**Background**

Children who like both robots and dinosaurs want one toy that is both. We need a transforming remote-control robot: an upright warrior with weapons in its fists that turns into a T-rex. It is for children from six years, for use indoors on smooth floors. The handset exists already and sends infrared at 38 kHz.

**Goals**

- One key changes the form under power, in 3 s at most. Either form then holds without using the battery.
- It rolls at 0.2 m/s or more, turns on the spot, and imitates walking with its soles flat.
- It obeys the handset in both forms.
- It has lights and sound.
- It runs for 12 minutes on a charge, and charges from a 5 V USB supply.
- Arms, claws and head can be posed by hand and stay where they are put, with a 15 g weapon in each fist.

**Constraints**

- Volume: 50,000 a year.
- Standing height: 450 mm at most. Mass: 1.5 kg at most.
- Weapons use the toy trade's 5 mm peg, 20 mm long, and fit either fist.
- Children will hold moving parts and force them. With the feet held, a push of 10 N at the top of the head must break nothing in either form.
- EN 71 and EN IEC 62115 apply. The battery may be reached only with a tool.
- This is a middle-priced toy. Cost matters at every part, but it may have more movement than the cheapest ones.
- The maker is a toy factory with its own moulding, painting and assembly. It buys from the trade's usual suppliers: metal parts (cast, pressed, turned or bent), springs, rubber, textiles, motors, batteries and electronics.

# The design

**Two bodies on one axle**

The change of form settles the layout, so I start there. A warrior stands upright and a T-rex leans forward with its tail out behind. If the whole upper body turns about one axle at the hips, a single movement of 65° does most of the work. I put the hip 166 mm above the floor in a figure 401 mm tall.

I estimate 0.45 kg above the hip, with its centre 90 mm up. Leaning by 65°, it needs 0.45 × 9.81 × 0.09 × sin 65° = 0.36 N m. It won't tip: the toe rollers stand 75 mm ahead of the axle, and 1.25 kg × 9.81 × 0.075 = 0.92 N m.

The tail and jaws must move too. Motors of their own would add at least three drives, each with its bridge and leads, to a pack that I want to keep small. I drive them from the hip axle instead. A sun gear on the axle turns the tail's root by 65° × 31/15 = 134°. Lifting the tail again costs 0.075 kg × 9.81 × 0.11 m × 31/15 = 0.17 N m, so the drive must give about 0.53 N m. I rate it at 0.55 N m. With the arms as they stand, weapons left in the fists add about 2 × 0.015 × 9.81 × 0.11 = 0.03 N m, which is already too much, so the rating must rise before release.

The reduction is 1,600 to 1: a worm at 40, then spur steps of 4, 3 and 3.33. Spur gears alone would be more efficient, but the leaning body would push back through them, and only the motor's own drag or a steady current could hold it. The worm's lead angle is atan(1.57 / (π × 5)) = 5.7°. It locks as long as friction stays above about 0.1, and polyamide on acetal should give more. At 29° a second the output is 0.28 W. With about 23 % left after worm and spurs, the motor gives 1.2 W of its 2 W.

**When a child pushes back**

The push of 10 N on the head, 235 mm above the axle, plus the leaning weight makes 2.7 N m. The gears shouldn't see that. The hip gear therefore drives the axle through six sloping dogs under a spring of 34 N, which ride out at roughly 1.1 to 1.3 N m. The cam of the end switches sits on the axle's hub and not on the gear, so the controller still finds the true ends of the travel after a slip.

The heaviest tooth load falls on the 12-tooth pinion that drives the hip gear. At slip it carries 1.3 / 0.020 = 65 N, and its root sees 6 × 65 × 1.6 / (6.1 × 1.29²) = 61 MPa. That is close to what acetal bears, even without the notch at the root. The 10-tooth pinion next to the worm is stressed about as much. Children will make the clutch slip often, so this stays open: both pinions need wider meshes, or the clutch a softer spring.

Past the clutch, a lever on each side of the axle meets ribs in the pelvis, 0.9° beyond each end of the travel. Each side then carries 1.35 N m. In the 5 mm hexagonal axle this gives 1,350 / (0.188 × 5³) = 57 MPa, and about 65 MPa round the tapped M3 holes in its ends: easy for steel, but too near the limit for a moulded bar. The hubs are acetal, moulded 0.08 mm tight on the hexagon so that the body doesn't wobble.

The tail's pinion has a smaller dog clutch, which slips at about 0.25 N m. Jaw halves and tail halves are opened by torsion springs and shut by cords. Each cord is pulled 15 mm where its hinge takes 10. A spring at its end takes up the rest, pulls the cord with about 5 N to hold the half shut, and gives way to a finger.

**Feet that only look like walking**

A true step puts the whole weight on one foot. With feet 102 mm apart and 1.25 kg, that takes 1.25 × 9.81 × 0.051 = 0.63 N m sideways at each hip, more than the main drive gives, and it needs extra motors. I use driven wheels in the feet and let the legs swing.

Each foot has one 130-size motor, three 4 to 1 spur stages and two 30 mm tyres on one axle. At 150 rpm it rolls at π × 30 × 150 / 60 = 236 mm/s. The rated 0.04 N m gives 2.7 N a foot.

Running the feet in turn swings the legs 10° each way, a stride of 2 × 105 × sin 10° = 36 mm. A link in each leg forms a parallelogram with the foot and an arm on the hip axle, which keeps the soles flat. The same links carry the body's torque down to the feet. A spring centres each leg: at full swing it resists with 0.20 N m, while the foot pushes with 2.7 N × 0.105 m = 0.28 N m.

The tyres and a free roller at each toe keep the sole 3 mm off the floor; a roller at the heel hangs 0.4 mm clear and catches a backward rock. Two tyres on one axle, and toe rollers that can't steer, will scrub when the robot turns.

**Arms, chest and head**

I leave these to the hand. Powering them would need a linkage through the chest or more motors. The chest plate lifts on a link, the emptied arms swing 72° on a band in each shoulder, and they fold in behind the plate. The shoulder and claw pivots squeeze a 1.5 mm rubber ring into 1.15 mm, which gives friction without a detent. A straight arm with its weapon needs about 0.05 N m at the shoulder.

**Shells, supply and wires**

At 50,000 a year the bodies are injection moulded in ABS, mostly with 1.8 mm walls and 1.5° of draft. Most split down a vertical middle plane. Each half then forms its own pin seats, bosses and cradles in the direction of pull, and the halves close over mechanisms already in place with 2.6 × 8 mm tapping screws. Gears and hubs are acetal, but the worm and the hip gear are polyamide because they slide on it. Lenses and eyes are red polycarbonate. Axles are sawn from drawn hexagon bar. Motors, pins, rubber rings, switches, USB socket and speaker are bought.

Twelve minutes from a 500 mAh pack allows 0.5 / 0.2 = 2.5 A on average. The controller limits each foot to 1.1 A, which leaves 0.3 A for lamps and sound. The pack lies in the flank behind a door with a captive screw. It charges there: a USB-C socket under the power switch, held between ribs of both torso halves, feeds a lithium charger on the board. At 0.25 A a charge takes at least 0.5 / 0.25 = 2 hours, and the controller keeps the motors off meanwhile.

One infrared receiver looks out of the pelvis window. That window faces the floor in the T-rex, so a second looks out of a vent at the back of the neck, which then points almost straight up. The motor leads run from each foot through the ankle and the hollow leg to a plug at the hip.

Assembly starts with the closed gear cases. Feet close over their drives, legs over the feet, and the pelvis over the pitch drive. The board, speaker, USB socket and warrior's head go into the left half of the torso. Every lead is plugged into the board before the right half closes. Legs, arms, jaws and tail follow, then the dinosaur's head, the chest plate and the pack. The hip caps are held by hot-melt, so they peel off to free the screws that hold the legs on the axle.

**Against the brief**

The model doesn't yet have the change named below for the T-rex's arms: they still fold in behind the chest plate, although the body is also meant to pitch with arms and weapons as they stand.

- Height: met, 401 mm of the 450 mm allowed as it stands, and under 435 mm even with the sword raised.
- Mass: 1.25 kg by estimate, to be weighed.
- Speed: met by calculation, 0.24 m/s at the rated wheel speed against 0.2 m/s; not shown for a nearly empty pack, which must be tried.
- Turning and stepping: to be tested, because of the scrub.
- Change of form: body, tail and jaws should take 65 / 29 = 2.2 s, to be tested once the drive's rating covers the weapons too. Chest and arms need a hand, so one key doesn't finish the change: missed for those. Question to the buyer: may a child fold them away by hand? If not, the T-rex must keep its arms outside and its chest shut, so that the key alone finishes it. Before release, check that arms and weapons then clear the legs and jaws, and that the drive can raise them too.
- Holding without power: to be tested; the worm's angle should hold it, but that rests on friction.
- Handset in both forms: a receiver is placed for each; range to be tested.
- Lights and sound: met, with four lamps and a 29 mm speaker; its loudness has to be measured to EN 71-1.
- Running time: 12 minutes on the current budget, to be tested. With both feet at their limit throughout, nothing is left for changes of form or an aged pack; if that shows, the limit must come down.
- USB charging: to be tested. On a loose charging lead, each charge would take a screwdriver and leave the bay open, with the lithium pack in a child's reach. The USB socket in the torso's wall and the lithium charger on the board let the pack charge behind its screwed door; they add cost, and the heat in the closed bay has to be tested.
- Weapons: the 5 mm socket in each fist takes either weapon. Whether the rings hold 15 g in every pose is to be tested, as are those of the claws and the T-rex's head. The warrior's head is fixed. Question to the buyer: is the T-rex's nod enough? If not, the collar needs a pivot.
- The 10 N push: to be tested. The axle is strong enough by the sum above, but the two pinions ahead of the clutch still need the change named there; the acetal hubs of stop levers and hip arms, the leg's stops, the neck and the shells are not worked out, and must be before release.
- Forced wheels: open. The feet have no clutch, and a wheel held at the motor's peak of 0.15 N m puts 6 × 15 × 0.8 / (4 × 0.6²) = 50 MPa on the last pinion. It needs a wider mesh or a lower current limit.
- EN 71 and EN IEC 62115: the battery needs a tool; the rest is to be tested.
- Cost: not costed. Many small mouldings and left-and-right tools are its weak spot, to be priced at 50,000 a year before any tool is ordered.

design.py (build123d, millimetres) builds the pieces and their assembly, and ends with product, the parts list, where each made piece names the folder of its shop programs. Part 1 of 4:

FILE: design.py
"""A remote-control warrior that turns into a T-rex. It faces -y; its left is +x."""

import math
from functools import cache

from build123d import *


# Outlines are corners (u, v) or (u, v, radius), seen along the pull of the mould.
# Side shells: u = y, v = z. Front shells: u = x, v = z. Heights count from the parting plane.

# Mouldings
WALL = 1.8
DRAFT = 1.5
BOSS_DRAFT = 0.7
SHUT_OFF = 3  # lean of an opening's edge, where the halves of the mould shut on each other
CORNER, ROOT = WALL / 2, 0.5  # inside radii between walls, and at the roots of ribs and bosses
RELIEF = 0.8  # raised panels
CEMENT = 0.04
LINE, LINE_DEPTH = 0.8, 0.4  # panel lines
PLAY, SLIP, PIN_ROOM = 0.2, 0.04, 0.3

# Tapping screws 2.6 x 8 and their bosses
PILOT_D, CLEAR_D, BOSS_D, WELL_D, WELL_BOSS_D = 2.1, 2.8, 5.2, 5.5, 8.2
SPIGOT, SEAT, PILOT_DEPTH, LAND = 1, 3, 15, 2.5
HIGH_SEAT = 3.6  # over a shallow boss the head sits higher, so that the tip clears the hole's floor

# Axes, as (y, z)
LEG_X, ARM_X = 51, 78
HIP, ANKLE = (8, 166), (21, 62)
LINK_OFFSET, LINK_LEVEL, LINK_THICK = 22, -5, 3  # parallel link
SHOULDER, ELBOW, NOD = (-12, 264), (-12, 211), (30, 297)
JAW_PIN, SWIVEL = (34, 3), (29, -14)  # x, y
CHEST_PIN, FLAP_PIN = (-48.6, 281), (-48.6, 243)  # ends of the chest's link
SWING, PITCH, JAW_SWING, TAIL_SPREAD, TAIL_RISE, NOD_BACK = 10, 65, 93, 78, 94, 12  # the dinosaur's back slopes 25 degrees
SHOULDER_RANGE, ELBOW_RANGE, CLAW_RANGE = (-100, 0), (-30, 105), (-15, 45)
SWIVEL_SWING, CHEST_SWING, FLAP_SWING, STOWED_SHOULDER = 72, 50, 34, -39  # the chest opens, and the arms fold in behind it

# Stop keys: inner and outer radius, direction, degrees to each side
LEG_STOP, ELBOW_STOP, NOD_STOP = (10, 14, -14, 14), (3.7, 6.3, 90, 30), (11, 15, 35, 20)
ARM_STOP, CLAW_STOP = (8, 4.4), (7.7, 3.4)  # round keys: radius, diameter

# Feet
SOLE, FOOT_FRONT = 3, -52
FOOT_CORE = [(FOOT_FRONT, SOLE), (55, SOLE), (56, 30), (45, 49), (-10, 50), (-25, 42), (FOOT_FRONT, 33)]
FOOT_SKIRT = [(FOOT_FRONT, SOLE), (37, SOLE), (37, 34), (22, 41), (-8, 35), (-29, 37), (FOOT_FRONT, 28)]
FOOT_QUARTER = [(30, SOLE), (57, SOLE), (54, 35, 15), (30, 37)]
FOOT_HEEL = [(48, SOLE), (74, SOLE), (77, 16), (75, 24), (68, 30), (67, 40), (58, 46), (37, 47.5)]
FOOT_HOCK = [(46, 9), (71, 9), (71, 27, 10), (46, 30)]
FOOT_SPUR = [(44, 44), (59, 42), (58, 54, 8), (48, 60), (47, 57.5), (50, 53)]
FOOT_ANKLE = [(-12, 44), (30.5, 44), (30.5, 71.5, 9), (-10, 69)]
FOOT_INSTEP = [(-4, 20), (-4, 53), (-17, 55), (-30, 47), (FOOT_FRONT, 39), (FOOT_FRONT, 20)]
FOOT_TONGUE = [(-50, 33.4), (-60, 31.8), (-68.2, 25.3), (-70.5, 27), (-64, 34), (-50, 38)]
FOOT_VENT = [(-28, 34), (-28, 46), (-33, 50.5), (-46, 47), (-50, 38), (-50, 34)]
FOOT_PANEL = [(-49, 7), (-17, 7), (-14, 19), (-30, 33), (-49, 25)]
FOOT_SCREWS = [(61, 35), (-41, 37), (13, 50)]
TOE_BACK = FOOT_FRONT - 0.2
TOE_MIDDLE = [(TOE_BACK, SOLE), (-87, SOLE), (-86, 15, 12), (-70, 24), (TOE_BACK, 30)]
TOE_SIDE = [(TOE_BACK, SOLE), (-76.5, SOLE), (-76, 14, 7), (-65, 20), (TOE_BACK, 27)]
TOE_CLAW = [(TOE_BACK, SOLE), (-74, SOLE), (-74, 13), (-68, 25, 14), (-60, 31.5, 10), (TOE_BACK, 33)]
TOE_SCREW = (-80.5, 9.5)
ROLLER_D, ROLLER_WIDTH = 12, 8
ROLLERS = [(-67, 6), (66, 6.4)]  # the heel roller only catches a backward rock

# Foot drive: three stages of 10 to 40 teeth, 64 to 1
MODULE, PINION_TEETH, WHEEL_TEETH, BACKLASH = 0.5, 10, 40, 0.06
STAGE = MODULE * (PINION_TEETH + WHEEL_TEETH) / 2
GEAR_FACE, PINION_FACE, PIN_D = 3, 6, 2
TYRE_D, RIM_D, TYRE_WIDTH, WHEEL_LEVEL, WHEEL_HEX = 30, 25, 7, 18.5, 3
WHEEL, TRAIN_ANGLE = (24, TYRE_D / 2), 165
DRIVE_CASE = [(15, 2.4), (37, 2.4, 12), (37, 38, 8), (-21, 40, 6), (-32, 31, 5), (-32, 11, 5)]
DRIVE_HALF, DRIVE_SCREWS, DRIVE_PEGS = 18, [(-26, 20), (20, 31)], [(2, 33), (-2, 12)]
MOTOR_D, MOTOR_FLATS, MOTOR_LENGTH, MOTOR_FACE, SHAFT_BORE = 20, 15, 25, 8.6, 1.95  # FA-130

# Legs
THIGH = [(0, 116), (21, 122), (34, 138), (39, 158), (33, 180), (18, 194), (0, 198), (-22, 192), (-36, 175), (-39, 155), (-37, 135), (-24, 119)]
THIGH_OUT, THIGH_IN = 19, 13
THIGH_FRONT = [(-36, 161), (-41, 138), (-38.5, 110), (-38.5, 93), (4, 93), (4, 161)]
KNEE_GUARD = [(-30, 112), (-45, 111), (-48, 106), (-48, 97), (-43, 93), (-30, 93)]
SHIN = [(-39.5, 108), (-39.5, 91), (-30, 85), (-22, 77), (-16, 68), (-9, 59), (8, 54.5), (27, 54), (30, 68), (29, 86), (25, 101), (8, 104), (-22, 114)]
SHIN_HALF, KNEE, KNEE_HALF = 21, (9, 110), (20, 16)
THIGH_ARMOUR = [(-55, 159), (-33, 159), (-26, 134), (-14, 121), (-3, 117), (-3, 108), (-22, 116), (-33, 113), (-33, 90.5), (-55, 90.5)]
CALF_PLATE = [(3, 61), (8, 61), (11, 72), (22.5, 73), (22.5, 98), (9, 98), (7, 80)]
SPIKES, SPIKE_HEIGHT = [(16, 90.5), (16, 79.5)], 10.5
HIP_CAP = [(22, 152, 1.5), (22, 184, 14), (-12, 183, 14), (-23, 170, 14), (-22, 156, 6), (-13, 149, 5), (-5, 159, 4), (8, 157)]
LEG_SCREWS = [ANKLE, KNEE, (-41, 101), (-10, 186)]
HIP_HEX, HIP_HUB_D, HIP_HUB_END, HIP_AXLE_END = 5, 10, 30, 47
CENTRING_AT, CENTRING_D, CENTRING_LENGTH = 24, 8, 18
HIP_CABLE_AT, PLUG_WAY = 10.5, 5.2  # the slot at the hip passes a plug
HEX_GRIP = 0.08  # hubs are pressed on their hexagons, so that the body has no play on its axle

# Pelvis and torso
WAIST_HALF, HORN_HALF = 35.5, 18
PELVIS = [(-45, 182), (-46, 152, 30), (-36, 130, 14), (12, 130), (12, 182)]
PELVIS_BELT = [(-55, 181.5), (-54, 170), (-40, 165), (-20, 165), (-20, 181.5)]
PELVIS_PLATE = [(-51, 172), (-44, 134), (-30, 129.5), (-20, 129.5), (-20, 172)]
PELVIS_TANK = [(-46.4, 153), (-43.6, 138, 6), (-30, 134), (-30, 153)]
PELVIS_INNER = [(-38, 150), (-38, 202), (34, 202), (34, 141), (26, 136), (26, 132.5), (0, 132.5)]
PELVIS_HORN = [(4, 130.5), (30, 129.3), (52.4, 129.3, 9.5), (52.4, 141), (58.5, 162), (47, 166), (47, 202), (4, 202)]
PELVIS_TOP = 197  # there both are cut open
PELVIS_SCREWS, PELVIS_PEGS = [(-43, 176), (-21, 127.5), (51, 158)], [(-28, 190), (26, 190)]
WINDOW_TOP, WINDOW_LENGTH, WINDOW_WIDTHS = 2.5, 32, (16, 12)
WINDOW_EYE, WINDOW_LAMP, RUMP_PEGS = (0, -9), (0, -22), (3, 9)
TORSO_FRONT, TORSO_TOP = -43, 288
WAIST = [(TORSO_FRONT, 182.4), (TORSO_FRONT, 256.5), (10, 256.5), (40, 212), (58, 204), (60, 195), (62, 172), (59, 165), (45, 165), (36.3, 147), (36.3, 139), (28.3, 134), (28.3, 130.3), (12.4, 130.3), (12.4, 182.4)]
WAIST_OPENINGS = [(-39, 150), (-39, 196), (25, 196), (25, 131.6), (0, 131.6)], [(4, 128), (52, 128), (52, 171), (4, 171)]  # for the pelvis and its horn
RIBCAGE = [(-10, 201), (30, 196), (54, 200), (58, 225), (54, 250), (50, 272), (38, 285), (5, 285), (-26, 278), (-37, 258), (-38, 228), (-31, 207)]
YOKE = [(0, 242), (22, 242), (29, 249), (29, 285), (25.5, 289.5), (0, 289.5)]  # radius about the swivel, z
RIBCAGE_HALF, NECK_R, NECK_HALF = 43, 19, 21
COLLAR_TOP, NECK_WALL, NECK_WALL_HALF = 293, [(0, 280), (0, 311.5), (9, 311.5), (9, 280)], 30
TORSO_SCREWS = [(-36.5, 232), (41, 272.5), (53, 178), (30, 308)]
FLANK_PANEL = [(46, 207, 2), (55, 207), (52.5, 243), (48.5, 247), (33, 247, 2), (33, 225, 2), (46, 218)]
RUMP_PLATE = [(70, 165.8), (70, 181), (52, 186), (47, 176), (53, 165.8)]
DOOR, DOOR_SCREW, DOOR_SEAT, DOOR_LEDGE = [(19, 210), (44.5, 210), (43, 260.5, 3), (19, 260.5, 3)], (34, 255.5), 40.4, 1.6
BAY, BAY_FLOOR = [(21, 209.8), (42, 209.8), (42, 249.5), (28, 249.5), (28, 256), (21, 256)], 25
TONGUE, TONGUE_LEVEL = (27, 36, 207, 211.8), 35  # the door's lower end hooks under the wall
DOOR_STEP, DOOR_STEP_LEVEL = [(19, 210), (44.5, 210), (44.2, 220), (19, 220)], 31.5  # there the ledge stands back, so that the hook can be lifted
CELL, CELL_AT, SWELL, CELL_PLUG = (20, 38, 8), (31.5, 229.5), 0.9, (5.9, 3.3)  # the pack with its protection board, and its plug
BAND, BAND_R, BAND_FLOOR, BRIDGE = (260, 268), 28, 19, (-18, -16.4)  # the bridge across the band's slot stops the swivel
SWITCH_AT, SWITCH_BODY, SPEAKER_AT, SPEAKER_D = (55.3, 222), (6.7, 12.7, 6.5), (41, 252), 29
USB_AT, USB_MOUTH, USB_BODY = (60, 208.5), (9, 3.2, 5.7), (11, 5.6, 4.5)  # its mouth's y and z; width, height and length of mouth and body
RECEIVER, LENS_D, LENS_HEIGHT, NECK_EYE, NECK_EYE_LEAN = (6.4, 7.4, 5.1), 4.4, 1.9, (52.6, 264), 15  # VS1838B; the second looks out of a vent
BOARD_LEVEL, BOARD_CENTRE, BOARD_SIZE, BOARD_HOLES = 26.5, (1, 227), (62, 50), [(27, 21), (27, -21), (-27, -21)]

# Pitch drive: worm 40 to 1, then 4, 3 and 3.33 to 1; 1,600 to 1 in all
HIP_GEAR, THIRD_GEAR = (1, 12, 40), (0.8, 12, 36)  # module, pinion, wheel
PITCH_ANGLES = (150, 90, 10)
WORM_D, WORM_LENGTH, WORM_REACH = 5, 11, 9.7
TAIL_MODULE, SUN_TEETH, IDLER_TEETH, TAIL_TEETH, TAIL_ANGLE = 0.8, 31, 32, 15, -38
TAIL_GEAR_LEVEL, TAIL_FACE, TAIL_HEX = -13, 6.5, 4
PITCH_CASE = [(44.4, 134, 16), (44.4, 180), (39, 224, 4), (-14, 224, 5), (-30, 204), (-33, 172, 8), (-22, 140, 8), (8, 134)]
PITCH_HALF, PITCH_SCREWS, PITCH_PEG = 15.8, [(-24, 160), (30, 194), (2, 140.5)], (-8, 190)
SLEEVE_D, SEAT_D, HEX_LAND = 9, 17, 7.5
COLLAR, TAIL_BEARING = (13.2, 16, 18.2), 8  # levels of the tail clutch's collars: face, shoulder, end
STOP_LEVER, LEVER_TURN, LEVER_SEAT, OVERRUN = (20, 10, 4), 300, 21.5, 0.9  # length, width, thickness; it meets the pelvis just past each end of the pitch
CAM_R, LOBE, LOBE_R, LOBE_LEAD, PLUNGER_R = 14, 1.7, 5, 9, 0.6  # each end of the stroke lies on a lobe's flank
END_SWITCHES, SWITCH_HOLES = (40, 215), (-3.25, 3.25)

# Sockets on the board: middle of the row of pins, their number and pitch
# Each kind of lead has a JST series or pin count of its own, so that it fits no socket that could harm it. The power switch's is a three-way VH without its middle pin, and the USB socket's a three-way ZH without its own.
LEAD_D, SUPPLY_D, CORD_D, ZH, PH, EH, VH = 0.9, 1.4, 0.5, 1.5, 2, 2.5, 3.96
SOCKETS = {"battery": (-25.8, 6, 2, VH), "power switch": (-14.8, 6, 2, 2 * VH), "pitch motor": (-4, 3, 2, PH), "motor left": (10, 4, 2, PH), "motor right": (18, 4, 2, PH),
           "speaker": (-19, 21, 2, EH), "neck receiver": (-10, 21, 3, PH), "end switches": (3, 21, 4, PH), "receiver": (16, 21, 3, PH), "head lamp": (25, 21, 2, ZH),
           "lamp left": (26, 12.5, 2, ZH), "lamp right": (18, 12.5, 2, ZH), "pelvis lamp": (10, 12.5, 2, ZH), "USB": (1, 12.5, 2, 2 * ZH)}

# Screw bosses beside a wall are webbed to it, in these directions
WEBS = {TOE_SCREW: [270], FOOT_SCREWS[0]: [0], DRIVE_SCREWS[0]: [180], PELVIS_SCREWS[0]: [90], PELVIS_SCREWS[2]: [-16, 71], TORSO_SCREWS[0]: [180], PITCH_SCREWS[0]: [199], PITCH_SCREWS[2]: [259]}

# Chest
CHEST_MIDDLE = [(0, 219), (46, 219), (46, 287), (0, 287)]
PECTORAL = [(11, 246), (15, 226), (20, 215), (33, 215), (37, 221), (56, 223), (62, 246), (60.5, 262), (58, 287), (47, 287), (43, 281), (13, 274)]
ABDOMEN = [(0, 184), (12.5, 184), (19, 190), (31, 183), (37, 189), (37.3, 213), (46, 223), (46, 232), (0, 232)]
CHEST_ARMOUR = [(13.5, 251), (17, 229), (21, 217), (28.5, 217), (33, 235), (53, 238), (59, 256), (57.5, 286), (49, 286.5), (45, 280), (16.5, 273)]
LENS = [(15.5, 251), (22.5, 238, 2.5), (28, 246, 1), (34, 238, 2.5), (39.5, 247.5, 1), (45, 240, 2.5), (52, 253), (46, 266, 2.5), (40, 258, 1), (33.5, 267, 2.5), (27.5, 257.5, 1), (22, 264.5, 2.5)]
BUCKLE = [(0, 184.8), (11.5, 184.8), (16.5, 194), (7, 211), (0, 211)]
CHEST_LAMP, CHEST_RIM = (26, 251), 8  # the lamps stay in the torso and shine through the flap
LINK_HEAD = [(-46.65, 287), (-54, 287), (-61, 278.5), (-61, 275.5), (-44.5, 275.5), (-44.5, 283)]  # open, its first corner meets the torso
CHEST_LUG = [(-42, 276), (-42, 285.5), (-51, 285.5), (-57, 279.5), (-57, 276)]
LINK_HALF, LINK_TONGUE, LUG_END, FLAP_SEAT = 6, 3, 13.7, 5

# Warrior's head, crest, dinosaur's head and jaws
FACE_Y = -12
FACE = [(0, 293.4), (9, 294.5), (16, 300), (19, 311), (18.5, 323), (12, 333.5), (0, 337)]
EYE = [(3.2, 309.5), (7, 306.5), (12, 309.5), (12, 314)]
FACE_SCREW = (0, 329)
CREST_FOOT, CREST_LEAN, CREST_WALL = (-22, 322), 6, 1.4
CREST = [(0, 0), (5.5, 0), (7.5, 10), (7.5, 34), (5.8, 55), (2.8, 70), (0, 70)]
MOUTH, MOUTH_LEAN = (8, 314), 18
SNOUT = [MOUTH, (-15.4, 386), (-24, 390), (-25, 398), (-17, 401), (-3, 398), (12, 385), (19, 366), (19, 345), (23, 314)]
CHEEK = [(17, 311), (26, 318), (24, 340), (14, 358), (2, 361), (-2, 350), (3, 332), (9, 316)]
CRANIUM = [(14, 319), (10, 372), (38, 366), (55, 347), (65, 317), (61, 306), (50, 298), (42, 290), (18, 290), (12, 296)]
NAPE = [(12, 322), (12, 296), (19, 290), (41, 290), (49, 298), (44, 317)]
FINS = [[(48, 338), (63, 347), (58, 359, 6), (40, 362)], [(34, 360), (39, 375), (27, 386, 10), (8, 384)]]
BROW = [(40, 320), (50, 326), (52, 338), (46, 351), (33, 361), (20, 363), (21, 354), (28, 340), (31, 325)]
DINO_EYE = [(21.5, 359.5), (27, 350, 8), (36, 342), (34, 354, 8)]
SKULL_SCREWS = [(54, 320), (6, 381)]
PALATE = [(0, 2), (27, 2), (26.5, 28), (20.5, 58), (13, 73), (0, 73)]
PALATE_LUG, LUG_TOP, GROOVE_FLOOR = (25.5, 28.2, 10, 24), 6, 26.3  # it hooks behind the skull's right lip, so that the halves still come apart
UPPER_TEETH = [(29, 10, 6), (28.7, 21, 6), (27.8, 31, 6), (25.8, 41, 7), (23.8, 51, 9), (21, 61, 10), (16, 70, 7)]  # across, along, length
JAW = [(-2, 290.5), (-29, 290.5), (-55, 315), (-64, 319), (-72, 343), (-64, 352), (-45, 336), (-27, 327), (-14, 323), (-2, 309.5)]
JAW_SIDE = [(-2, 32), (-26, 28.5), (-73, 9)]  # y, x
LOWER_TEETH = [(-28, 328, 4), (-35, 331.5, 5), (-42, 335, 6), (-49, 340, 7), (-56, 346, 7), (-62, 351, 6)]  # y, z, length

# Spring hinges of jaws and tail halves: stations along the pin; a heel on each knuckle is the open stop
HINGE_KNUCKLES, HINGE_LUGS, HINGE_SPRING = ((0, 3.8), (12.4, 16.2)), ((4, 7.8), (16.4, 20.2)), 7.92
HINGE_D, HINGE_R, HINGE_LENGTH, HEEL = 3, 3.4, 20, 4.5
JAW_HINGE_Z, TAIL_HINGE_U, TAIL_HINGE_X = 290.5, -2.6, 30.4
WIRE, COIL_R, COILS, COIL_PITCH, SPRING_LEG = 0.4, 2.05, 9, 0.44, 6
TOOTH_PEGS = [(-34, 328), (-54, 340.3)]

# Tail, with u along the hinge pin of a half: belly point, back point, half width
TAIL = [((-39, -40), (3, 6), 31), ((-20, -55), (10, 3), 31), ((15, -68), (34, -12), 27), ((48, -78), (60, -27), 23), ((83, -85), (88, -42), 19.5),
        ((114, -84), (114, -48), 16.5), ((142, -80), (137, -51), 14), ((172, -72), (165, -52), 11), ((190, -65), (187, -50), 8), ((196, -60), (196, -51), 4)]
TAIL_SECTION = [(0, 0), (0.02, 0.38), (0.27, 0.96), (0.57, 1), (0.66, 0.74), (0.86, 0.56), (0.98, 0.25), (1, 0)]
TAIL_ROOT, YOKE_BOSS_D, YOKE_FACE, YOKE_TOP, YOKE_EDGE = (-7, 12.5), 12, 32, 35, 3.6

# Cords. Each is made up on a jig, with a crimped bead at one end and a spring on a flanged ferrule at the other, and is laid into slits.
# It is pulled 15 mm where its hinge takes 10: the spring takes the rest, pulls the cord with 5 N to hold the half shut, and gives the whole way to a finger.
# A tail's cord starts in the pelvis (radius, angle) and winds on the yoke's boss; the jaws' are pulled by a rod on a crank, over a rib in the neck.
CORD_SPRING = dict(wire=0.6, outer=5.4, active_coils=12, free_length=25.5, fitted_length=25)
FERRULE = (5.2, 2, 4)  # flange, sleeve, length
TAIL_CORD, CORD_GUIDE, TAIL_EYE = (8, 80), (-1.5, 6.6, 21), (-1, -2.3, 20.8)
NECK_GUIDE, JAW_CORD, SLIT = (3, 3.6, 294), (27.8, -2.7, 300.6), 0.7
CRANK, CRANK_PIN_D, ROD_PEG, ROD_LEVEL, ROD_PLATE, ROD_SEAT = 14, 5, (21, 218), 16.1, 1.6, 211.5

# Arms, claws, weapons
UPPER_ARM = [(-12, 207), (-3, 213), (2, 226), (6, 246), (7, 263), (2, 276), (-12, 280), (-26, 276), (-31, 263), (-30, 246), (-26, 226), (-21, 213)]
ARM_OUT, ARM_IN, ELBOW_R, TONGUE_HALF = 16, 13, 9.5, 4
PAULDRON = [(-36, 250), (-26, 248), (-19, 243), (-12, 232), (-5, 243), (2, 248), (12, 250), (12, 286), (-36, 286)]
ARM_SCREWS = [(-12, 230), (-12, 247)]
FOREARM = [(-24, 181), (-12, 186), (-6, 193), (-11, 199.5), (-21, 203.5), (-30, 204.5), (-41, 201), (-53, 197), (-60, 187), (-53, 176), (-38, 176)]
FIST = [(-53, 176), (-53, 193), (-59, 195), (-77, 195), (-82, 191), (-82, 176), (-78, 172), (-59, 172)]
GRIP_Y, PEG_D, PEG_LENGTH, PINCH, GRIP_RIB, FIST_TOP = -71, 5, 20, 0.15, 1, 195
FOREARM_SCREWS = [(-26, 192), (-47, 187)]
PIVOT_D, RING_CORD, RING_GAP, TENON, PIVOT_CAP, STOP_PAD = 8, 1.5, 1.15, (5, 6, 1), 2.4, 0.8  # friction pivots
CLAW_AT, CLAW_LEAN, CLAW_HUB_R, CLAW_ELBOW = (8, 264), 15, 11.3, (99, 258.6)  # the hub lies on the back of the shoulder
CLAW_ARM = [(95.5, 260), (103, 256), (117, 280), (105, 286), (96, 269)]
CLAW_ROOT = [(78, 254.5), (98, 253.8), (100, 263.5), (83, 273)]
CLAW_WRIST = [(102.5, 282), (115, 276), (119, 283), (106.5, 289)]
FINGERS = [[(107.5, 286), (106, 302), (110, 311), (119, 314), (124.5, 309), (122, 307), (115, 307.5), (112.5, 301), (115, 284)],
           [(110, 286), (114, 299), (125, 302), (131.5, 297), (129.5, 292), (124, 296), (119.5, 295), (117.5, 283)]]
CLAW_SCREW = (110.5, 281)
SHALLOW_BOSSES = [CLAW_SCREW, (-CLAW_SCREW[0], CLAW_SCREW[1]), PELVIS_SCREWS[1]]
BLADE = [(0, 50), (8, 50), (7.5, 138), (1.3, 165), (0, 165)]
GUARD = [(0, 7), (7, 7), (12, 13), (11.5, 27), (13, 31), (12.5, 58), (8, 55), (0, 55)]
SWORD_TURN = 12
SHIELD_R, SHIELD_AT, SHIELD_ROLL = 42.5, (-92, 181), 7
SHIELD_POINT = [(0, -80), (7, -69), (6.5, -46), (17, -31), (15, -8), (0, -8)]
SHIELD_CREST = [(0, 8), (8, 8), (11, 25), (4.5, 38), (0, 38)]


# ---------------------------------------------------------------- features of a moulding

TOOLING = []  # what the toolmaker needs to know: which steel forms each hollow


def polar(centre, radius, angle):
    return centre[0] + radius * math.cos(math.radians(angle)), centre[1] + radius * math.sin(math.radians(angle))


def both_sides(half):
    """A symmetric outline from its right half, which starts and ends on the middle line."""
    ends = [p for p, q in ((half[0], half[1]), (half[-1], half[-2])) if p[1] == q[1]]
    return [p for p in half if p not in ends] + [(-p[0], *p[1:]) for p in half[-2:0:-1]]


def rect(u0, u1, v0, v1, radius=0):
    return [(u0, v0, radius), (u1, v0, radius), (u1, v1, radius), (u0, v1, radius)]


def anticlockwise(outline):
    area = sum(a[0] * b[1] - b[0] * a[1] for a, b in zip(outline, outline[1:] + outline[:1]))
    return outline if area > 0 else outline[::-1]


def ring(outline, inset, height):
    """The lines and arcs of an outline, moved inward, at a height."""
    outline, turns = anticlockwise(outline), []
    for k, corner in enumerate(outline):
        a, b, c = (Vector(*p[:2], height) for p in (outline[k - 1], corner, outline[(k + 1) % len(outline)]))
        come, go = (b - a).normalized(), (c - b).normalized()
        bend = math.atan2(come.cross(go).Z, come.dot(go))
        b += Vector(0, 0, 1).cross(come + go) * (inset / (1 + come.dot(go)))
        radius = max(corner[2] - math.copysign(1, bend) * inset, 0.3) if corner[2:] and corner[2] else 0
        reach = radius * math.tan(abs(bend) / 2)
        turns.append([b - come * reach, b + (go - come).normalized() * radius * (1 / math.cos(bend / 2) - 1), b + go * reach] if radius else [b])
    edges = []
    for turn, following in zip(turns, turns[1:] + turns[:1]):
        if turn[1:]:
            edges.append(Edge.make_three_point_arc(*turn))
        edges.append(Edge.make_line(turn[-1], following[0]))
    return edges


def flank(height, inside, bevel, base, draft):
    """(inset, height) up a drafted wall with its bevel (rise, run), for the surface that lies so far inside."""
    lines = [(-base * math.tan(math.radians(draft)), math.tan(math.radians(draft)))]
    if bevel:
        knee, lean = height - bevel[0], bevel[1] / bevel[0]
        lines.append((lines[0][0] + (lines[0][1] - lean) * knee, lean))
    lines = [(start + inside * math.hypot(1, lean), lean) for start, lean in lines]
    knees = [(a[0] - b[0]) / (b[1] - a[1]) for a, b in zip(lines, lines[1:])]
    levels = [base, *(w for w in knees if base + 0.1 < w < height - inside - 0.1), height - inside]
    return [(max(start + lean * w for start, lean in lines), w) for w in levels]


def sloped(solid, facets, inside):
    """Cuts facets: each a plane through three points, or a ramp between two."""
    for facet in facets:
        a, b, *c = map(Vector, facet)
        normal = (b - a).cross(c[0] - a if c else Vector(0, 0, 1).cross(b - a)).normalized()
        normal *= math.copysign(1, normal.Z)
        solid -= Solid.make_box(900, 900, 400).moved(Plane(a - normal * inside, z_dir=normal).location * Pos(-450, -450))
    return solid


def pad(outline, height, inside=0, bevel=None, facets=(), base=0, draft=DRAFT):
    """An outline extruded with draft, bevelled and faceted."""
    rings = [ring(outline, *level) for level in flank(height, inside, bevel, base, draft)]
    faces = [Face(Wire(rings[0])), Face(Wire(rings[-1]))]
    for lower, upper in zip(rings, rings[1:]):
        for a, b in zip(lower, upper):
            straight = a.geom_type == GeomType.LINE
            faces.append(Face(Wire.make_polygon([a @ 0, a @ 1, b @ 1, b @ 0])) if straight else Face.make_surface_from_curves(a, b))
    return sloped(Solid(Shell(faces)).fix(), facets, inside)


def opening(outline, height, level=None):
    """A way through a wall, with edges that lean for the shut-off. It is true to its outline at a level, or half-way up."""
    grow = (height / 2 if level is None else level) * math.tan(math.radians(SHUT_OFF))
    return pad(outline, height - grow, -grow, draft=SHUT_OFF)


def prism(outline, base, top, inset=0):
    return Solid.extrude(Face(Wire(ring(outline, inset, base))), (0, 0, top - base))


def across_pull(outline, start, end):
    """An outline in (u, height), drawn out along v."""
    return prism(outline, -end, -start).moved(Plane.XZ.location)


def turned(centre, profile):
    """A solid of revolution from (radius, height) points."""
    return Solid.revolve(Face(Wire.make_polygon([(r, 0, w) for r, w in profile])), 360, Axis.Z).moved(Pos(*centre))


def disc(centre, radius, height, inside=0, bevel=None, base=0, draft=DRAFT):
    side = [(radius - inset, w) for inset, w in flank(height, inside, bevel, base, draft)]
    return turned(centre, [(0, base), *side, (0, side[-1][1])])


def rod(centre, d, base, top):
    return Solid.make_cylinder(d / 2, top - base, Plane((*centre, base)))


def bar(start, way, d, length):
    return Solid.make_cylinder(d / 2, length, Plane(start, z_dir=way))


def tapered(centre, d, start, end, land=0, grow=-1):
    """A peg or a core pin: d across at its start and over its land, then drafted."""
    knee = start + math.copysign(land, end - start)
    far = d / 2 + grow * abs(end - knee) * math.tan(math.radians(BOSS_DRAFT))
    return turned(centre, [(0, start), (d / 2, start), *([(d / 2, knee)] if land else []), (far, end), (0, end)])


def flared(centre, d, start, end, land=0):
    return tapered(centre, d, start, end, land, 1)


def post(centre, d, base, top=60):
    """A boss that stands on a shell's wall and ends at base."""
    return disc(centre, d / 2, top, base=base, draft=-BOSS_DRAFT)


def dome(outline, height, crown, inside=0, centre=None):
    """A cushion over a smooth outline, with a flat crown of that share of its size."""
    points = [Vector(*p) for p in anticlockwise(outline)]
    middle = Vector(*centre) if centre else sum(points, Vector()) / len(points)
    rim = [p + Vector(0, 0, 1).cross(points[(k + 1) % len(points)] - points[k - 1]).normalized() * inside for k, p in enumerate(points)]
    first, last, sections = math.radians(10), math.radians(82), []
    for k in range(10):
        angle = first + (last - first) * k / 9
        rise = (math.sin(angle) - math.sin(first)) / (math.sin(last) - math.sin(first))
        size = crown + (1 - crown) * (math.cos(angle) - math.cos(last)) / (math.cos(first) - math.cos(last))
        sections.append(Wire([Edge.make_spline([middle + (p - middle) * size + Vector(0, 0, (height - inside) * rise) for p in rim], periodic=True)]))
    return Solid.make_loft(sections)


def fused(first, *others):
    return first.fuse(*others) if others else first


def creases(solid, inner=False, least=50):
    """The sharp outer or inner edges of a solid, without those in the parting plane."""
    normals, found = {}, []
    for face in solid.faces():
        for edge in face.edges():
            normal = face.normal_at(edge @ 0.5)
            other = normals.setdefault(edge, normal)
            if normal.get_angle(other) > least and (normal.cross(other).dot(edge % 0.5) < 0) == inner and abs((edge @ 0.5).Z) > 0.01:
                found.append(edge)
    return found


def eased(body, inside, wall=WALL, least=50):
    """The room inside a body has its corners rounded with half the wall."""
    return body.fillet(wall / 2, creases(body, least=least)) if inside == wall else body


def flipped(solid, level=0):
    return solid.mirror(Plane.XY.offset(level))


def stroke(points, width=LINE, base=2, top=70):
    """A straight wall along a line of points."""
    points = [Vector(*p) for p in points]
    ways = [(b - a).normalized() for a, b in zip(points, points[1:])]
    aside = [Vector(0, 0, 1).cross(a + b) * (width / 2 / (1 + a.dot(b))) for a, b in zip(ways[:1] + ways, ways + ways[-1:])]
    edge = [p + s for p, s in zip(points, aside)] + [p - s for p, s in zip(points, aside)][::-1]
    return prism([(p.X, p.Y) for p in edge], base, top)


def frame(outline, inset=0, width=LINE, base=2, top=70):
    return prism(outline, base, top, inset) - prism(outline, base - 1, top + 1, inset + width)


def arc(centre, radius, start=0, end=360, width=LINE, base=2, top=70, flare=0):
    """A curved wall between two angles; it may widen upward by an angle."""
    section = Face(Wire.make_polygon([(radius + s * (width / 2 + (w - base) * math.tan(math.radians(flare))), 0, w) for s, w in ((-1, base), (1, base), (1, top), (-1, top))]))
    return Solid.revolve(section, end - start, Axis.Z).moved(Pos(*centre) * Rot(0, 0, start))


def arc_slot(centre, radius, start, end, width, base, top, flare=0):
    ends = [disc(polar(centre, radius, angle), width / 2, top, base=base, draft=-flare) for angle in (start, end)]
    return arc(centre, radius, start, end, width, base, top, flare).fuse(*ends)


def stop_key(centre, key):
    """The outline of a stop: (inner radius, outer radius, direction, degrees to each side)."""
    inner, outer, middle, half = key
    return [polar(centre, r, middle + k * half) for r, ks in ((outer, (-1, 0, 1)), (inner, (1, 0, -1))) for k in ks]


def stop_window(centre, key, travel, base, top):
    """The window in which that stop turns through its travel."""
    inner, outer, middle, half = key
    return arc(centre, (inner + outer) / 2, middle - half + travel[0] - 0.2, middle + half + travel[1] + 0.2, outer - inner + 0.6, base, top)


def hexagon(centre, flats, base, top, *mouths):
    """A hexagonal bore: true to size from base to top, and drafted from there to its mouths."""
    outline = [polar(centre, flats / math.sqrt(3), 60 * k) for k in range(6)]
    ends = [pad(outline, w, base=top, draft=-BOSS_DRAFT) if w > top else flipped(pad(outline, -w, base=-base, draft=-BOSS_DRAFT)) for w in mouths]
    return fused(prism(outline, base, top), *ends)


def hollow(skin, wall=WALL):
    """Shells the part from the parting plane."""
    add(skin(wall), mode=Mode.SUBTRACT)
    TOOLING.append(("core", lambda: [skin(wall / 2)]))


def notch(*solids):
    """Cuts that open toward the parting plane."""
    add(solids, mode=Mode.SUBTRACT)
    TOOLING.append(("core", lambda: solids))


def recess(*solids):
    """Cuts that open toward the outside."""
    add(solids, mode=Mode.SUBTRACT)
    TOOLING.append(("cavity", lambda: solids))


def side_hole(start, way, d, length):
    """A hole across the pull, from its floor outward."""
    add(bar(start, way, d, length), mode=Mode.SUBTRACT)
    TOOLING.append(("slide", (start, way, d)))


def ribs(skin, *solids):
    """Bosses and ribs, run into the wall."""
    add(fused(*solids) & skin(WALL / 2))


def round_roots(radius=ROOT, above=0):
    """Rounds the inner edges that the last feature has made, above that height."""
    new = edges(Select.NEW)
    fillet([edge for edge in creases(solid(), inner=True) if edge in new and (edge @ 0.5).Z > above + 0.1], radius)


def engrave(skin, *lines, depth=LINE_DEPTH):
    add(fused(*lines) - skin(depth), mode=Mode.SUBTRACT)


def emboss(skin, height, *areas):
    add(fused(*areas) & skin(-height))


def plating(skin, area, thickness):
    """A thin piece that follows the skin beneath it."""
    add((skin(-thickness) & area) - skin(-CEMENT))
    TOOLING.append(("core", lambda: [skin(-thickness / 2)]))


def blind_holes(skin, *pins):
    """Holes from inside, which stop at the wall's level."""
    pins = fused(*pins)
    add(pins & skin(WALL - 0.3), mode=Mode.SUBTRACT)
    if below := pins & prism(rect(-500, 500, -500, 500), -20, 0):
        add(below, mode=Mode.SUBTRACT)


def head_seat(place):
    return HIGH_SEAT if place in SHALLOW_BOSSES else SEAT


def screw_bosses(skin, places, wells):
    """One shell sinks the heads in wells; the other has the pilots, with spigots that locate it."""
    d = WELL_BOSS_D if wells else BOSS_D
    web = pad(rect(0, 9, -0.4 * d, 0.4 * d), 60, draft=-BOSS_DRAFT)
    ribs(skin, *(post(p, d, 0) for p in places), *(web.moved(Pos(*p) * Rot(0, 0, angle)) for p in places for angle in WEBS.get(p, [])))
    if wells:
        add([turned(p, [(0, 0), (BOSS_D / 2 + 0.3, 0), (BOSS_D / 2 + 0.1, 0.3), (BOSS_D / 2 + 0.1, SPIGOT), (CLEAR_D / 2, SPIGOT), (CLEAR_D / 2, head_seat(p)), (0, head_seat(p))])
             for p in places], mode=Mode.SUBTRACT)
        recess(*(post(p, WELL_D, head_seat(p)) for p in places))
    else:
        add([turned(p, [(0, -SPIGOT), (BOSS_D / 2 - 0.3, -SPIGOT), (BOSS_D / 2, 0.3 - SPIGOT), (BOSS_D / 2, 0), (0, 0)]) for p in places])
        blind_holes(skin, *(tapered(p, PILOT_D, -SPIGOT, PILOT_DEPTH, LAND) for p in places))


def sockets(skin, d, *seats):
    """Tubes for pegs: each (place, height of its mouth)."""
    ribs(skin, *(post(p, d + 2.4, mouth) for p, mouth in seats))
    blind_holes(skin, *(tapered(p, d, mouth, mouth + 6 * d, LAND) for p, mouth in seats))


def pin_seats(skin, d, floor, *seats):
    """Posts for steel pins, each (place, height of its mouth): the bore leads in, and the floors of both shells keep the pin captive."""
    ribs(skin, *(post(p, d + 2.4, mouth) for p, mouth in seats))
    for p, mouth in seats:
        if mouth < 0:
            add(post(p, d + 2.4, mouth, 0))
        add(flared(p, d + SLIP, floor, mouth - 0.5, min(2.9, floor - mouth)), mode=Mode.SUBTRACT)


def other_hand(piece, plane=Plane.XY):
    with BuildPart() as p:
        add(piece)
        mirror(about=plane, mode=Mode.REPLACE)
    TOOLING.append(("mirror", plane))
    return p.part


def side(x=0):
    """Places a side shell with its parting plane at x."""
    return Plane.YZ.offset(x).location


def front(y):
    """Places a front shell with its parting plane at y."""
    return Plane.XZ.offset(-y).location


# ---------------------------------------------------------------- feet

TRAIN = [polar(WHEEL, STAGE * k, TRAIN_ANGLE) for k in range(4)]  # axle, two clusters, motor
LINK_FOOT, LINK_HIP = ((p[0] - LINK_OFFSET, p[1]) for p in (ANKLE, HIP))
ANKLE_HALF = 10.5


@cache
def foot_skirt(t):
    return pad(FOOT_SKIRT, 43, t, facets=[((30, 3, 43), (FOOT_FRONT, 3, 40), (30, 40, 35)), ((0, 33, 36.5), (0, 43, 28))])


@cache
def foot_quarter(t):
    return pad(FOOT_QUARTER, 37, t, facets=[((38, 3, 37), (57, 3, 22), (38, 40, 30))])


@cache
def foot_skin(t):
    core = pad(FOOT_CORE, 29.5, t, facets=[((0, 51, 16), (0, 41, 29.5)), ((56, 0, 15), (42, 0, 29.5)), ((50, 30, 20), (30, 41, 29.5), (45, 49, 11))])
    return fused(*(eased(body, t) for body in (core, foot_skirt(t), foot_quarter(t))), pad(FOOT_HEEL, 10, t, (3, 2)), pad(FOOT_HOCK, 14, t, (2, 2)),
                 eased(pad(FOOT_ANKLE, ANKLE_HALF, t), t), pad(FOOT_INSTEP, 13, t, (2.5, 2)), pad(FOOT_VENT, 7, t, (2.5, 2)))


def roller_seat(skin, at):
    """A window in the sole, and the socket of the roller's pin."""
    notch(opening(rect(at[0] - 6.2, at[0] + 6.2, 0, 6), ROLLER_WIDTH / 2 + 0.3))
    pin_seats(skin, PIN_D, 8.1, (at, ROLLER_WIDTH / 2 + 0.3))


@cache
def foot_shell(inner):
    with BuildPart() as p:
        add([foot_skin(0), pad(FOOT_SPUR, 3.5, bevel=(1.5, 0.6)), pad(FOOT_TONGUE, 13, bevel=(1.5, 0.6))])
        # tread plates on the tongue, and louvres beside the instep
        add([pad(rect(y - 1, y + 1, z - 3, z + 1.6), 9) for y, z in ((-54, 37.2), (-57.5, 36.2), (-61, 35.2))])
        add([pad(rect(y - 1, y + 1, z - 3, z + 1.3), 26) for y, z in ((-39, 37.3), (-42.5, 36.2), (-46, 35), (-49.5, 33.8))])
        emboss(foot_skirt, 0.8, prism(FOOT_PANEL, 20, 50), stroke([(33.5, 5), (33.5, 29)], 4, 20))
        engrave(foot_skirt, arc((30, 3), 22, 93, 172, base=30), arc((30, 3), 27, 93, 174, base=30), arc((26, 11), 4.2, base=30), arc((26, 11), 1.8, base=30),
                arc((30, 3), 35, 128, 175, 1.2, 30), *(stroke([polar((30, 3), r, a) for r in (31, 34)], 3, 30) for a in (135, 150, 165)))
        engrave(lambda t: foot_skirt(t - 0.8), frame(FOOT_PANEL, 2, base=30))
        engrave(foot_quarter, frame([(40.5, 7), (51, 7), (50, 24, 7), (40.5, 25)], base=20))
        hollow(foot_skin)
        screw_bosses(foot_skin, FOOT_SCREWS, inner)
        # the sole lets the gear case and a wheel through
        notch(opening(rect(-3, 39, 0, 9), DRIVE_HALF + 0.4), opening(rect(WHEEL[0] - 13.5, WHEEL[0] + 13.5, 0, 9), WHEEL_LEVEL + TYRE_WIDTH + 1))
        roller_seat(foot_skin, ROLLERS[1])
        sockets(foot_skin, 3.1, *((peg, DRIVE_HALF + 0.1) for peg in DRIVE_PEGS))
        pin_seats(foot_skin, 3, 9.1, (LINK_FOOT, 5.3))
        notch(opening(rect(-15, 11, 63, 76), 5.4), opening(rect(FOOT_FRONT - 1, FOOT_FRONT + 3, 13.6, 17.4), 12.2))  # link and leads; toe's rib
        recess(rod(ANKLE, WELL_BOSS_D + 0.5, ANKLE_HALF - WALL - 0.3, 12))
    return p.part


def make_foot_outer_left():
    return foot_shell(False)


def make_foot_outer_right():
    return other_hand(foot_shell(False))


def make_foot_inner_right():
    return foot_shell(True)


def make_foot_inner_left():
    return other_hand(foot_shell(True))


@cache
def toe_skin(t):
    return fused(pad(TOE_MIDDLE, 13.5, t, (1.6, 1.2)), pad(TOE_CLAW, 26, t, (1.6, 1.2)), pad(TOE_SIDE, 35, t, (2, 1.6)))


@cache
def toe_shell(inner):
    with BuildPart() as p:
        add(toe_skin(0))
        add(pad([(-72, 21), (-72, 24.2), (-84.5, 16.5, 8), (-86.5, 9), (-84.5, 9)], 6, bevel=(2, 0.5)))  # nail
        add(pad([(-74.5, 8), (-76.9, 13), (-73, 17), (-70, 12)], 30))
        add([pad(rect(TOE_BACK - 1, FOOT_FRONT + 3, 14, 17), 12, draft=0.5), pad(rect(FOOT_FRONT + 2.3, FOOT_FRONT + 4.1, 9, 22), 12, draft=0.5)])  # T-rib
        hollow(toe_skin)
        screw_bosses(toe_skin, [TOE_SCREW], inner)
        roller_seat(toe_skin, ROLLERS[0])
    return p.part


def make_toe_outer_left():
    return toe_shell(False)


def make_toe_outer_right():
    return other_hand(toe_shell(False))

def make_toe_inner_right():
    return toe_shell(True)


def make_toe_inner_left():
    return other_hand(toe_shell(True))


# ---------------------------------------------------------------- legs

CENTRING = polar(HIP, CENTRING_AT, 270)
LEG_SOCKET, LEG_SOCKET_LEVEL = polar(HIP, HIP_CABLE_AT, 90), THIGH_IN - 6


def plug_section():
    """JST PH, two poles."""
    return rect(-3, 3, -2.25, 2.25)


@cache
def shin(t, inner):
    top = [((0, 99.5, SHIN_HALF), (0, 105, 12.5)) if inner else ((-38, 92, 12.5), (-22, 114, 15), (-12, 90, SHIN_HALF))]  # the chest and the fist pass here
    return pad(SHIN, SHIN_HALF, t, facets=[*top, ((-41, 100, 12), (-17, 100, 21), (-17, 72, 16)), ((-36, 88, 7), (-14, 65, 12), (-25, 92, 17.5)), ((30, 0, 13), (23, 0, 21))])


@cache
def thigh(t, inner):
    return dome(THIGH, THIGH_IN, 0.9, t) if inner else dome(THIGH, THIGH_OUT, 0.66, t)


@cache
def thigh_front(t, inner):
    fist_room = [] if inner else [((-38.5, 0, 10), (-21, 0, 17))]
    return fused(pad(THIGH_FRONT, THIGH_IN - 1.4 if inner else 17, t, (4, 3) if inner else (8, 5), fist_room), pad(KNEE_GUARD, 9, t, (2.5, 2)))


@cache
def leg_skin(t, inner):
    return fused(thigh(t, inner), thigh_front(t, inner), shin(t, inner), disc(KNEE, 11, KNEE_HALF[inner], t, (1.5, 1.5)), disc(ANKLE, 10, 24, t, (2, 2)))


def spikes(half, sunk_by):
    return [pad(rect(y - half, y + half, z - half, z + half), SHIN_HALF + SPIKE_HEIGHT - sunk_by, bevel=(SPIKE_HEIGHT - 1 - sunk_by, half - 1.1), base=SHIN_HALF - sunk_by) for y, z in SPIKES]


@cache
def leg_shell(inner):
    def skin(t):
        return leg_skin(t, inner)

    with BuildPart() as p:
        add(skin(0))
        # the shin plate's rim and the bands under the knee
        emboss(lambda t: shin(t, inner), 0.7, stroke([(-21, 98.5) if inner else (-21, 111), (4, 97), (3.5, 82), (-1, 62)], 2.6, 0), arc((-42, 112), 27, 283, 325 if inner else 357, 2.4, 0), stroke([(-8, 61), (10, 56.8)], 3, 0))
        add([arc(KNEE, 6.5, base=KNEE_HALF[inner] - LINE_DEPTH, top=20.5), arc(ANKLE, 5.5, base=23.6, top=25)], mode=Mode.SUBTRACT)
        emboss(skin, 0.6, pad(THIGH_ARMOUR, 17 if inner else 20))  # thigh panel and knee guard
        if not inner:
            engrave(lambda t: thigh(t, inner), stroke([(24, 178), (40, 181)]), stroke([(27, 152), (42, 155)]), arc((0, 156), 21, 200, 325), arc((0, 157), 33, -48, 165))
            engrave(lambda t: skin(t - 0.6), frame([(-32, 141), (-28, 131), (-15, 119.5), (-23, 119), (-32, 116)], base=10))
        add([pad(CALF_PLATE, SHIN_HALF + RELIEF, base=SHIN_HALF - 1), *spikes(5.4, 0)])
        hollow(skin)
        notch(*spikes(3.7, WALL + 1.5))
        notch(pad(rect(-3, 11, 112, 123), 8.5), pad(rect(0.3, 13, 99, 106, 1.5), 12 if inner else 17))  # opens the knee to thigh and shin
        screw_bosses(skin, LEG_SCREWS, inner)
        if not inner:
            ribs(skin, post(ANKLE, WELL_BOSS_D, 0))  # the ankle's pivot, as stout as its other half
            blind_holes(skin, tapered(ANKLE, PILOT_D, -SPIGOT, 24, LAND))
        notch(opening([(-24, 45), (40, 45), (40, 71), (26, 73), (24, 67), (16, 67), (12, 68), (-24, 68)], ANKLE_HALF + 0.3) - post(ANKLE, WELL_BOSS_D + 1, -1))
        # seats of the centring spring
        ribs(skin, *(pad(rect(*sorted(CENTRING[0] + s * (CENTRING_LENGTH / 2 + d) for d in (0.02, 1.3)), CENTRING[1] - 4, CENTRING[1] + 4), 30, base=1.9, draft=-BOSS_DRAFT) for s in (-1, 1)),
             pad(rect(CENTRING[0] - 10, CENTRING[0] + 10, CENTRING[1] - 0.7, CENTRING[1] + 0.7), 30, base=CENTRING_D / 2 + 0.3, draft=-BOSS_DRAFT))
        if inner:  # bearing on the hip arm, stop key with its buttress, link keeper and the motor's socket
            stop = pad(stop_key(HIP, LEG_STOP), 20, draft=-BOSS_DRAFT)
            ribs(skin, post(HIP, HIP_HUB_D + 3.6, 1.7), pad(rect(HIP[0] + 10.6, HIP[0] + 12.4, HIP[1] - 13, HIP[1] + 7), 20, base=1.7, draft=-BOSS_DRAFT), stop,
                 pad(rect(LINK_HIP[0] - 0.7, LINK_HIP[0] + 0.7, HIP[1] - 6, HIP[1] + 6), 20, base=0.4 - LINK_LEVEL, draft=-BOSS_DRAFT))
            add(prism(stop_key(HIP, LEG_STOP), -1.5, 0))
            notch(tapered(HIP, HIP_HUB_D + PLAY, 1.5, THIGH_IN))
            ribs(skin, pad(plug_section(), 20, -1.3, base=LEG_SOCKET_LEVEL - 1.2, draft=-BOSS_DRAFT).moved(Pos(*LEG_SOCKET)))
            recess(*(solid.moved(Pos(*LEG_SOCKET)) for solid in (pad(plug_section(), 20, -0.03, base=LEG_SOCKET_LEVEL, draft=-0.5), prism(rect(-2, 2, -0.8, 0.8), 4, LEG_SOCKET_LEVEL))))
        else:
            ribs(skin, post(HIP, HIP_HUB_D + 3.6, 1.7))
            add(tapered(HIP, HIP_HUB_D + PLAY, 1.5, THIGH_OUT - WALL), mode=Mode.SUBTRACT)
            recess(rod(HIP, 7, THIGH_OUT - 3, 25))  # the hip screw's way, under the cap
    return p.part


def make_leg_outer_left():
    return leg_shell(False)


def make_leg_outer_right():
    return other_hand(leg_shell(False))


def make_leg_inner_right():
    return leg_shell(True)


def make_leg_inner_left():
    return other_hand(leg_shell(True))


@cache
def make_hip_cap_left():
    def skin(t):
        return pad(HIP_CAP, 4.6, t, (2, 2.2))

    with BuildPart() as p:
        add(skin(0))
        hollow(skin, 1.5)
        ribs(skin, post(HIP, 6.8, 0))
        add(rod(HIP, 6.8, -1.2, 0))  # peg
        add(tapered(HIP, 4.2, -2, 3.1), mode=Mode.SUBTRACT)
    return p.part


def make_hip_cap_right():
    return other_hand(make_hip_cap_left())


# ---------------------------------------------------------------- pelvis and torso

TAIL_AXIS = polar(HIP, TAIL_MODULE * (SUN_TEETH + 2 * IDLER_TEETH + TAIL_TEETH) / 2, TAIL_ANGLE)
WINDOW_LEAN = math.degrees(math.atan2(PELVIS_PLATE[1][0] - PELVIS_PLATE[0][0], PELVIS_PLATE[0][1] - PELVIS_PLATE[1][1]))
RUMP_LEAN = math.degrees(math.atan2(PELVIS_HORN[4][0] - PELVIS_HORN[3][0], PELVIS_HORN[4][1] - PELVIS_HORN[3][1]))
BOARD_BOSSES = [(BOARD_CENTRE[0] + u, BOARD_CENTRE[1] + v) for u, v in BOARD_HOLES]
SHOULDER_FACE = ARM_X - ARM_IN - PLAY
SWIVEL_RING = (BAND[1] - BAND[0]) / 2 + PLAY + (SWIVEL[0] - BAND_FLOOR) * math.tan(math.radians(0.5)) - RING_GAP / 2
INNER_HALF = WAIST_HALF - WALL - 0.4
INSERT_TOP, LEAD_HOLE = DOOR_SEAT - 2.3, (24.5, 253.6)


@cache
def pelvis_bowl(t):
    return pad(PELVIS, WAIST_HALF, t, facets=[((-46, 0, 24), (-34, 0, WAIST_HALF)), ((0, 130, 29), (0, 137, WAIST_HALF)), ((-41, 136, 22), (-28, 146, WAIST_HALF))])


def pelvis_tank(t):
    return pad(PELVIS_TANK, 21, t, (1.5, 1.5))


@cache
def pelvis_skin(t):
    belt = pad(PELVIS_BELT, WAIST_HALF - 1, t, facets=[((-55, 0, 19), (-41, 0, WAIST_HALF - 1))])
    bodies = pelvis_bowl(t), pad(PELVIS_INNER, INNER_HALF, t), pad(PELVIS_HORN, HORN_HALF, t), belt
    return fused(*(eased(body, t) for body in bodies), pad(PELVIS_PLATE, 12, t, (2, 1.5)), pelvis_tank(t), disc(PELVIS_SCREWS[1], 4.4, 6.5, t))


@cache
def pelvis_shell(wells):
    with BuildPart() as p:
        add(pelvis_skin(0))
        emboss(pelvis_tank, 0.6, *(prism(rect(-50, -40, z - 0.8, z + 0.8), 0, 30) for z in (150, 146)))
        engrave(pelvis_bowl, *(stroke([polar((-27, 153), r, a) for r in (6, 26)], base=23) for a in range(150, 271, 20)))  # bellows
        hollow(pelvis_skin)
        notch(pad(rect(-50, -45, 168, 172.5), 10.5, draft=7))  # blunts the belt's wall above the window
        screw_bosses(pelvis_skin, PELVIS_SCREWS, wells)
        top, bottom = (polar(PELVIS_PLATE[0], WINDOW_TOP + k * WINDOW_LENGTH, WINDOW_LEAN - 90) for k in (0, 1))
        notch(sloped(opening([polar(end, reach, WINDOW_LEAN) for end, reach in ((top, -1), (top, 4), (bottom, 4), (bottom, -1))], 9, 7),
                     [((*top, WINDOW_WIDTHS[0] / 2), (*bottom, WINDOW_WIDTHS[1] / 2))], -0.15))
        keeper = pad(rect(0.9, 5, -0.7, 0.7), 30, base=5.5, draft=-BOSS_DRAFT) - pad(rect(0, 3.35, -3, 3), 9.4, draft=0.5)  # backs the window's flange
        ribs(pelvis_skin, *(keeper.moved(Pos(*top) * Rot(0, 0, WINDOW_LEAN) * Pos(0, -share * WINDOW_LENGTH)) for share in (0.27, 0.83)))
        # open to the torso above; bearings of the hip arms and tail yokes
        recess(pad(rect(-60, 60, PELVIS_TOP, 210), 40, draft=-SHUT_OFF))
        ribs(pelvis_skin, post(HIP, HIP_HUB_D + 3.6, HIP_HUB_END + 0.3))
        round_roots()
        # two ribs stop the lever at each end of the pitch
        ribs(pelvis_skin, *(pad(rect(r - 0.6, r + 0.6, -5, 5), 40, base=HIP_HUB_END - STOP_LEVER[2], draft=-0.5).moved(Pos(*HIP) * Rot(0, 0, angle) * Pos(0, way * (STOP_LEVER[1] / 2 + 5)))
                            for way, angle in ((1, LEVER_TURN + OVERRUN), (-1, LEVER_TURN - PITCH - OVERRUN)) for r in (15, 18.5)))
        if wells:  # keeps the springs of the jaws' rod in their channels
            ribs(pelvis_skin, pad(rect(ROD_PEG[0] - 7, ROD_PEG[0] + 7, 193.2, 194.4), 40, base=BAY_FLOOR - WALL, draft=-0.5))
        sockets(pelvis_skin, 4.1, (PITCH_PEG, PITCH_HALF + 0.1))
        notch(*(bar((*polar(PELVIS_HORN[3], v, 90 - RUMP_LEAN), 0), (*polar((0, 0), -1, -RUMP_LEAN), 0), 3.1, 3).moved(Pos(*polar((0, 0), 0.5, -RUMP_LEAN))) for v in RUMP_PEGS))
        recess(flared(HIP, HIP_HUB_D - 0.25, HIP_HUB_END, 40), rod(TAIL_AXIS, TAIL_BEARING + PLAY, 15, 20), stroke([TAIL_AXIS, polar(TAIL_AXIS, TAIL_CORD[0] + CORD_D / 2, TAIL_CORD[1])], SLIT, 15, 20),
               arc_slot(HIP, HIP_CABLE_AT, 90 - PITCH - SWING, 90 + SWING, PLUG_WAY, 31, 40, SHUT_OFF), *(rod(peg, 4.1, 30, 40) for peg in PELVIS_PEGS))
    return p.part


def make_pelvis_left():
    return pelvis_shell(False)


def make_pelvis_right():
    return other_hand(pelvis_shell(True))


def receiver_room(back):
    """Behind the tip of its lens: a way for the light, a seat for the shield, and a slot for the legs."""
    u, v = (size / 2 + 0.1 for size in RECEIVER[:2])
    return [flipped(pad(outline, back, base=LENS_HEIGHT, draft=-0.5)) for outline in (rect(-u, u, -v, v), rect(-3, 3, -v - 3, 0))] + [flared((0, 0), LENS_D + 0.4, 0.1, -back)]


@cache
def make_pelvis_window():
    wide, narrow = (w / 2 for w in WINDOW_WIDTHS)
    pane = [(-narrow, -WINDOW_LENGTH), (narrow, -WINDOW_LENGTH), (wide, 0), (-wide, 0)]
    with BuildPart() as p:
        add([pad(pane, 2.4), prism(pane, -1.1, 0, -1)])
        # holders of the receiver and the lamp
        add([flipped(pad(rect(-4.7, 4.7, -5.2, 5.2), 5, base=1, draft=1)).moved(Pos(*WINDOW_EYE)), tapered(WINDOW_LAMP, 5.8, -1, -7)])
        notch(*(solid.moved(Pos(*WINDOW_EYE)) for solid in receiver_room(6)), flared(WINDOW_LAMP, 3, -0.5, -8))
    return p.part


@cache
def make_rump_panel():
    with BuildPart() as p:
        add(pad(rect(-17, 17, 0.5, 21, 1), 1.6))
        add([pad(rect(-13, 13, v - 1.4, v + 1.4, 1), 2.8, base=1, bevel=(0.6, 0.5)) for v in (5, 10.7, 16.4)])
        add([rod((0, v), 3, -WALL, 0) for v in RUMP_PEGS])
    return p.part


@cache
def ribcage(t):
    return dome(RIBCAGE, RIBCAGE_HALF, 0.55, t)


@cache
def yoke(t):
    """A drum about each shoulder's swivel, run straight across the chest."""
    x, y = SWIVEL
    across = pad([(y + r, z) for r, z in both_sides(YOKE)], x + t, t)
    section = across.faces().sort_by(Axis.Z)[-1] & prism(rect(y, 50, 200, 300), 0, 50)
    drum = Solid.revolve(section.face(), -180, Axis((y, 0, x), (0, 1, 0)))
    fall = 60 * math.tan(math.radians(DRAFT))
    return sloped(across + drum, [((0, z, 0), (0, z + way * fall, 60)) for z, way in ((TORSO_TOP, -1), (YOKE[0][1] + 1.5, 1))], t)


def waist(t):
    return pad(WAIST, WAIST_HALF, t, facets=[((61, 0, 13), (50, 0, 27)), ((50, 0, 27), (37, 0, WAIST_HALF))])


@cache
def torso_back(t):
    return fused(waist(t), ribcage(t))


@cache
def torso_skin(t):
    collar = pad(rect(-25, 6, 280, COLLAR_TOP), 20, t, facets=[((-25, 0, 10), (-15, 0, 20))])
    return fused(eased(waist(t), t) + ribcage(t), yoke(t), *(eased(body, t) for body in (collar, pad(NECK_WALL, NECK_WALL_HALF, t), disc(NOD, NECK_R, NECK_HALF, t))))


def back_vents():
    return [pad(rect(46, 60, z - 1.4, z + 1.4), 15, draft=SHUT_OFF) for z in (256, 264, 272)] + [pad(rect(52, 70, SWITCH_AT[1] - 3.6, SWITCH_AT[1] + 3.6), 1.8)]


def usb_seat():
    """The way of the USB socket's mouth through the wall, and its body's room in two ribs."""
    front, z, half = USB_AT[0] - USB_MOUTH[2], USB_AT[1], USB_BODY[1] / 2 + 0.1
    return [pad(rect(52, 70, z - 1.9, z + 1.9), USB_MOUTH[0] / 2 + 0.1, draft=SHUT_OFF),
            pad(rect(front - USB_BODY[2] - 0.1, front + 0.1, z - half, z + half), USB_BODY[0] / 2 + 0.1, draft=0.5)]


def flank_panel():
    return pad(FLANK_PANEL, 50, base=16)


def door_opening():
    return pad(DOOR, 50, -PLAY, base=BAY_FLOOR, draft=-DRAFT)
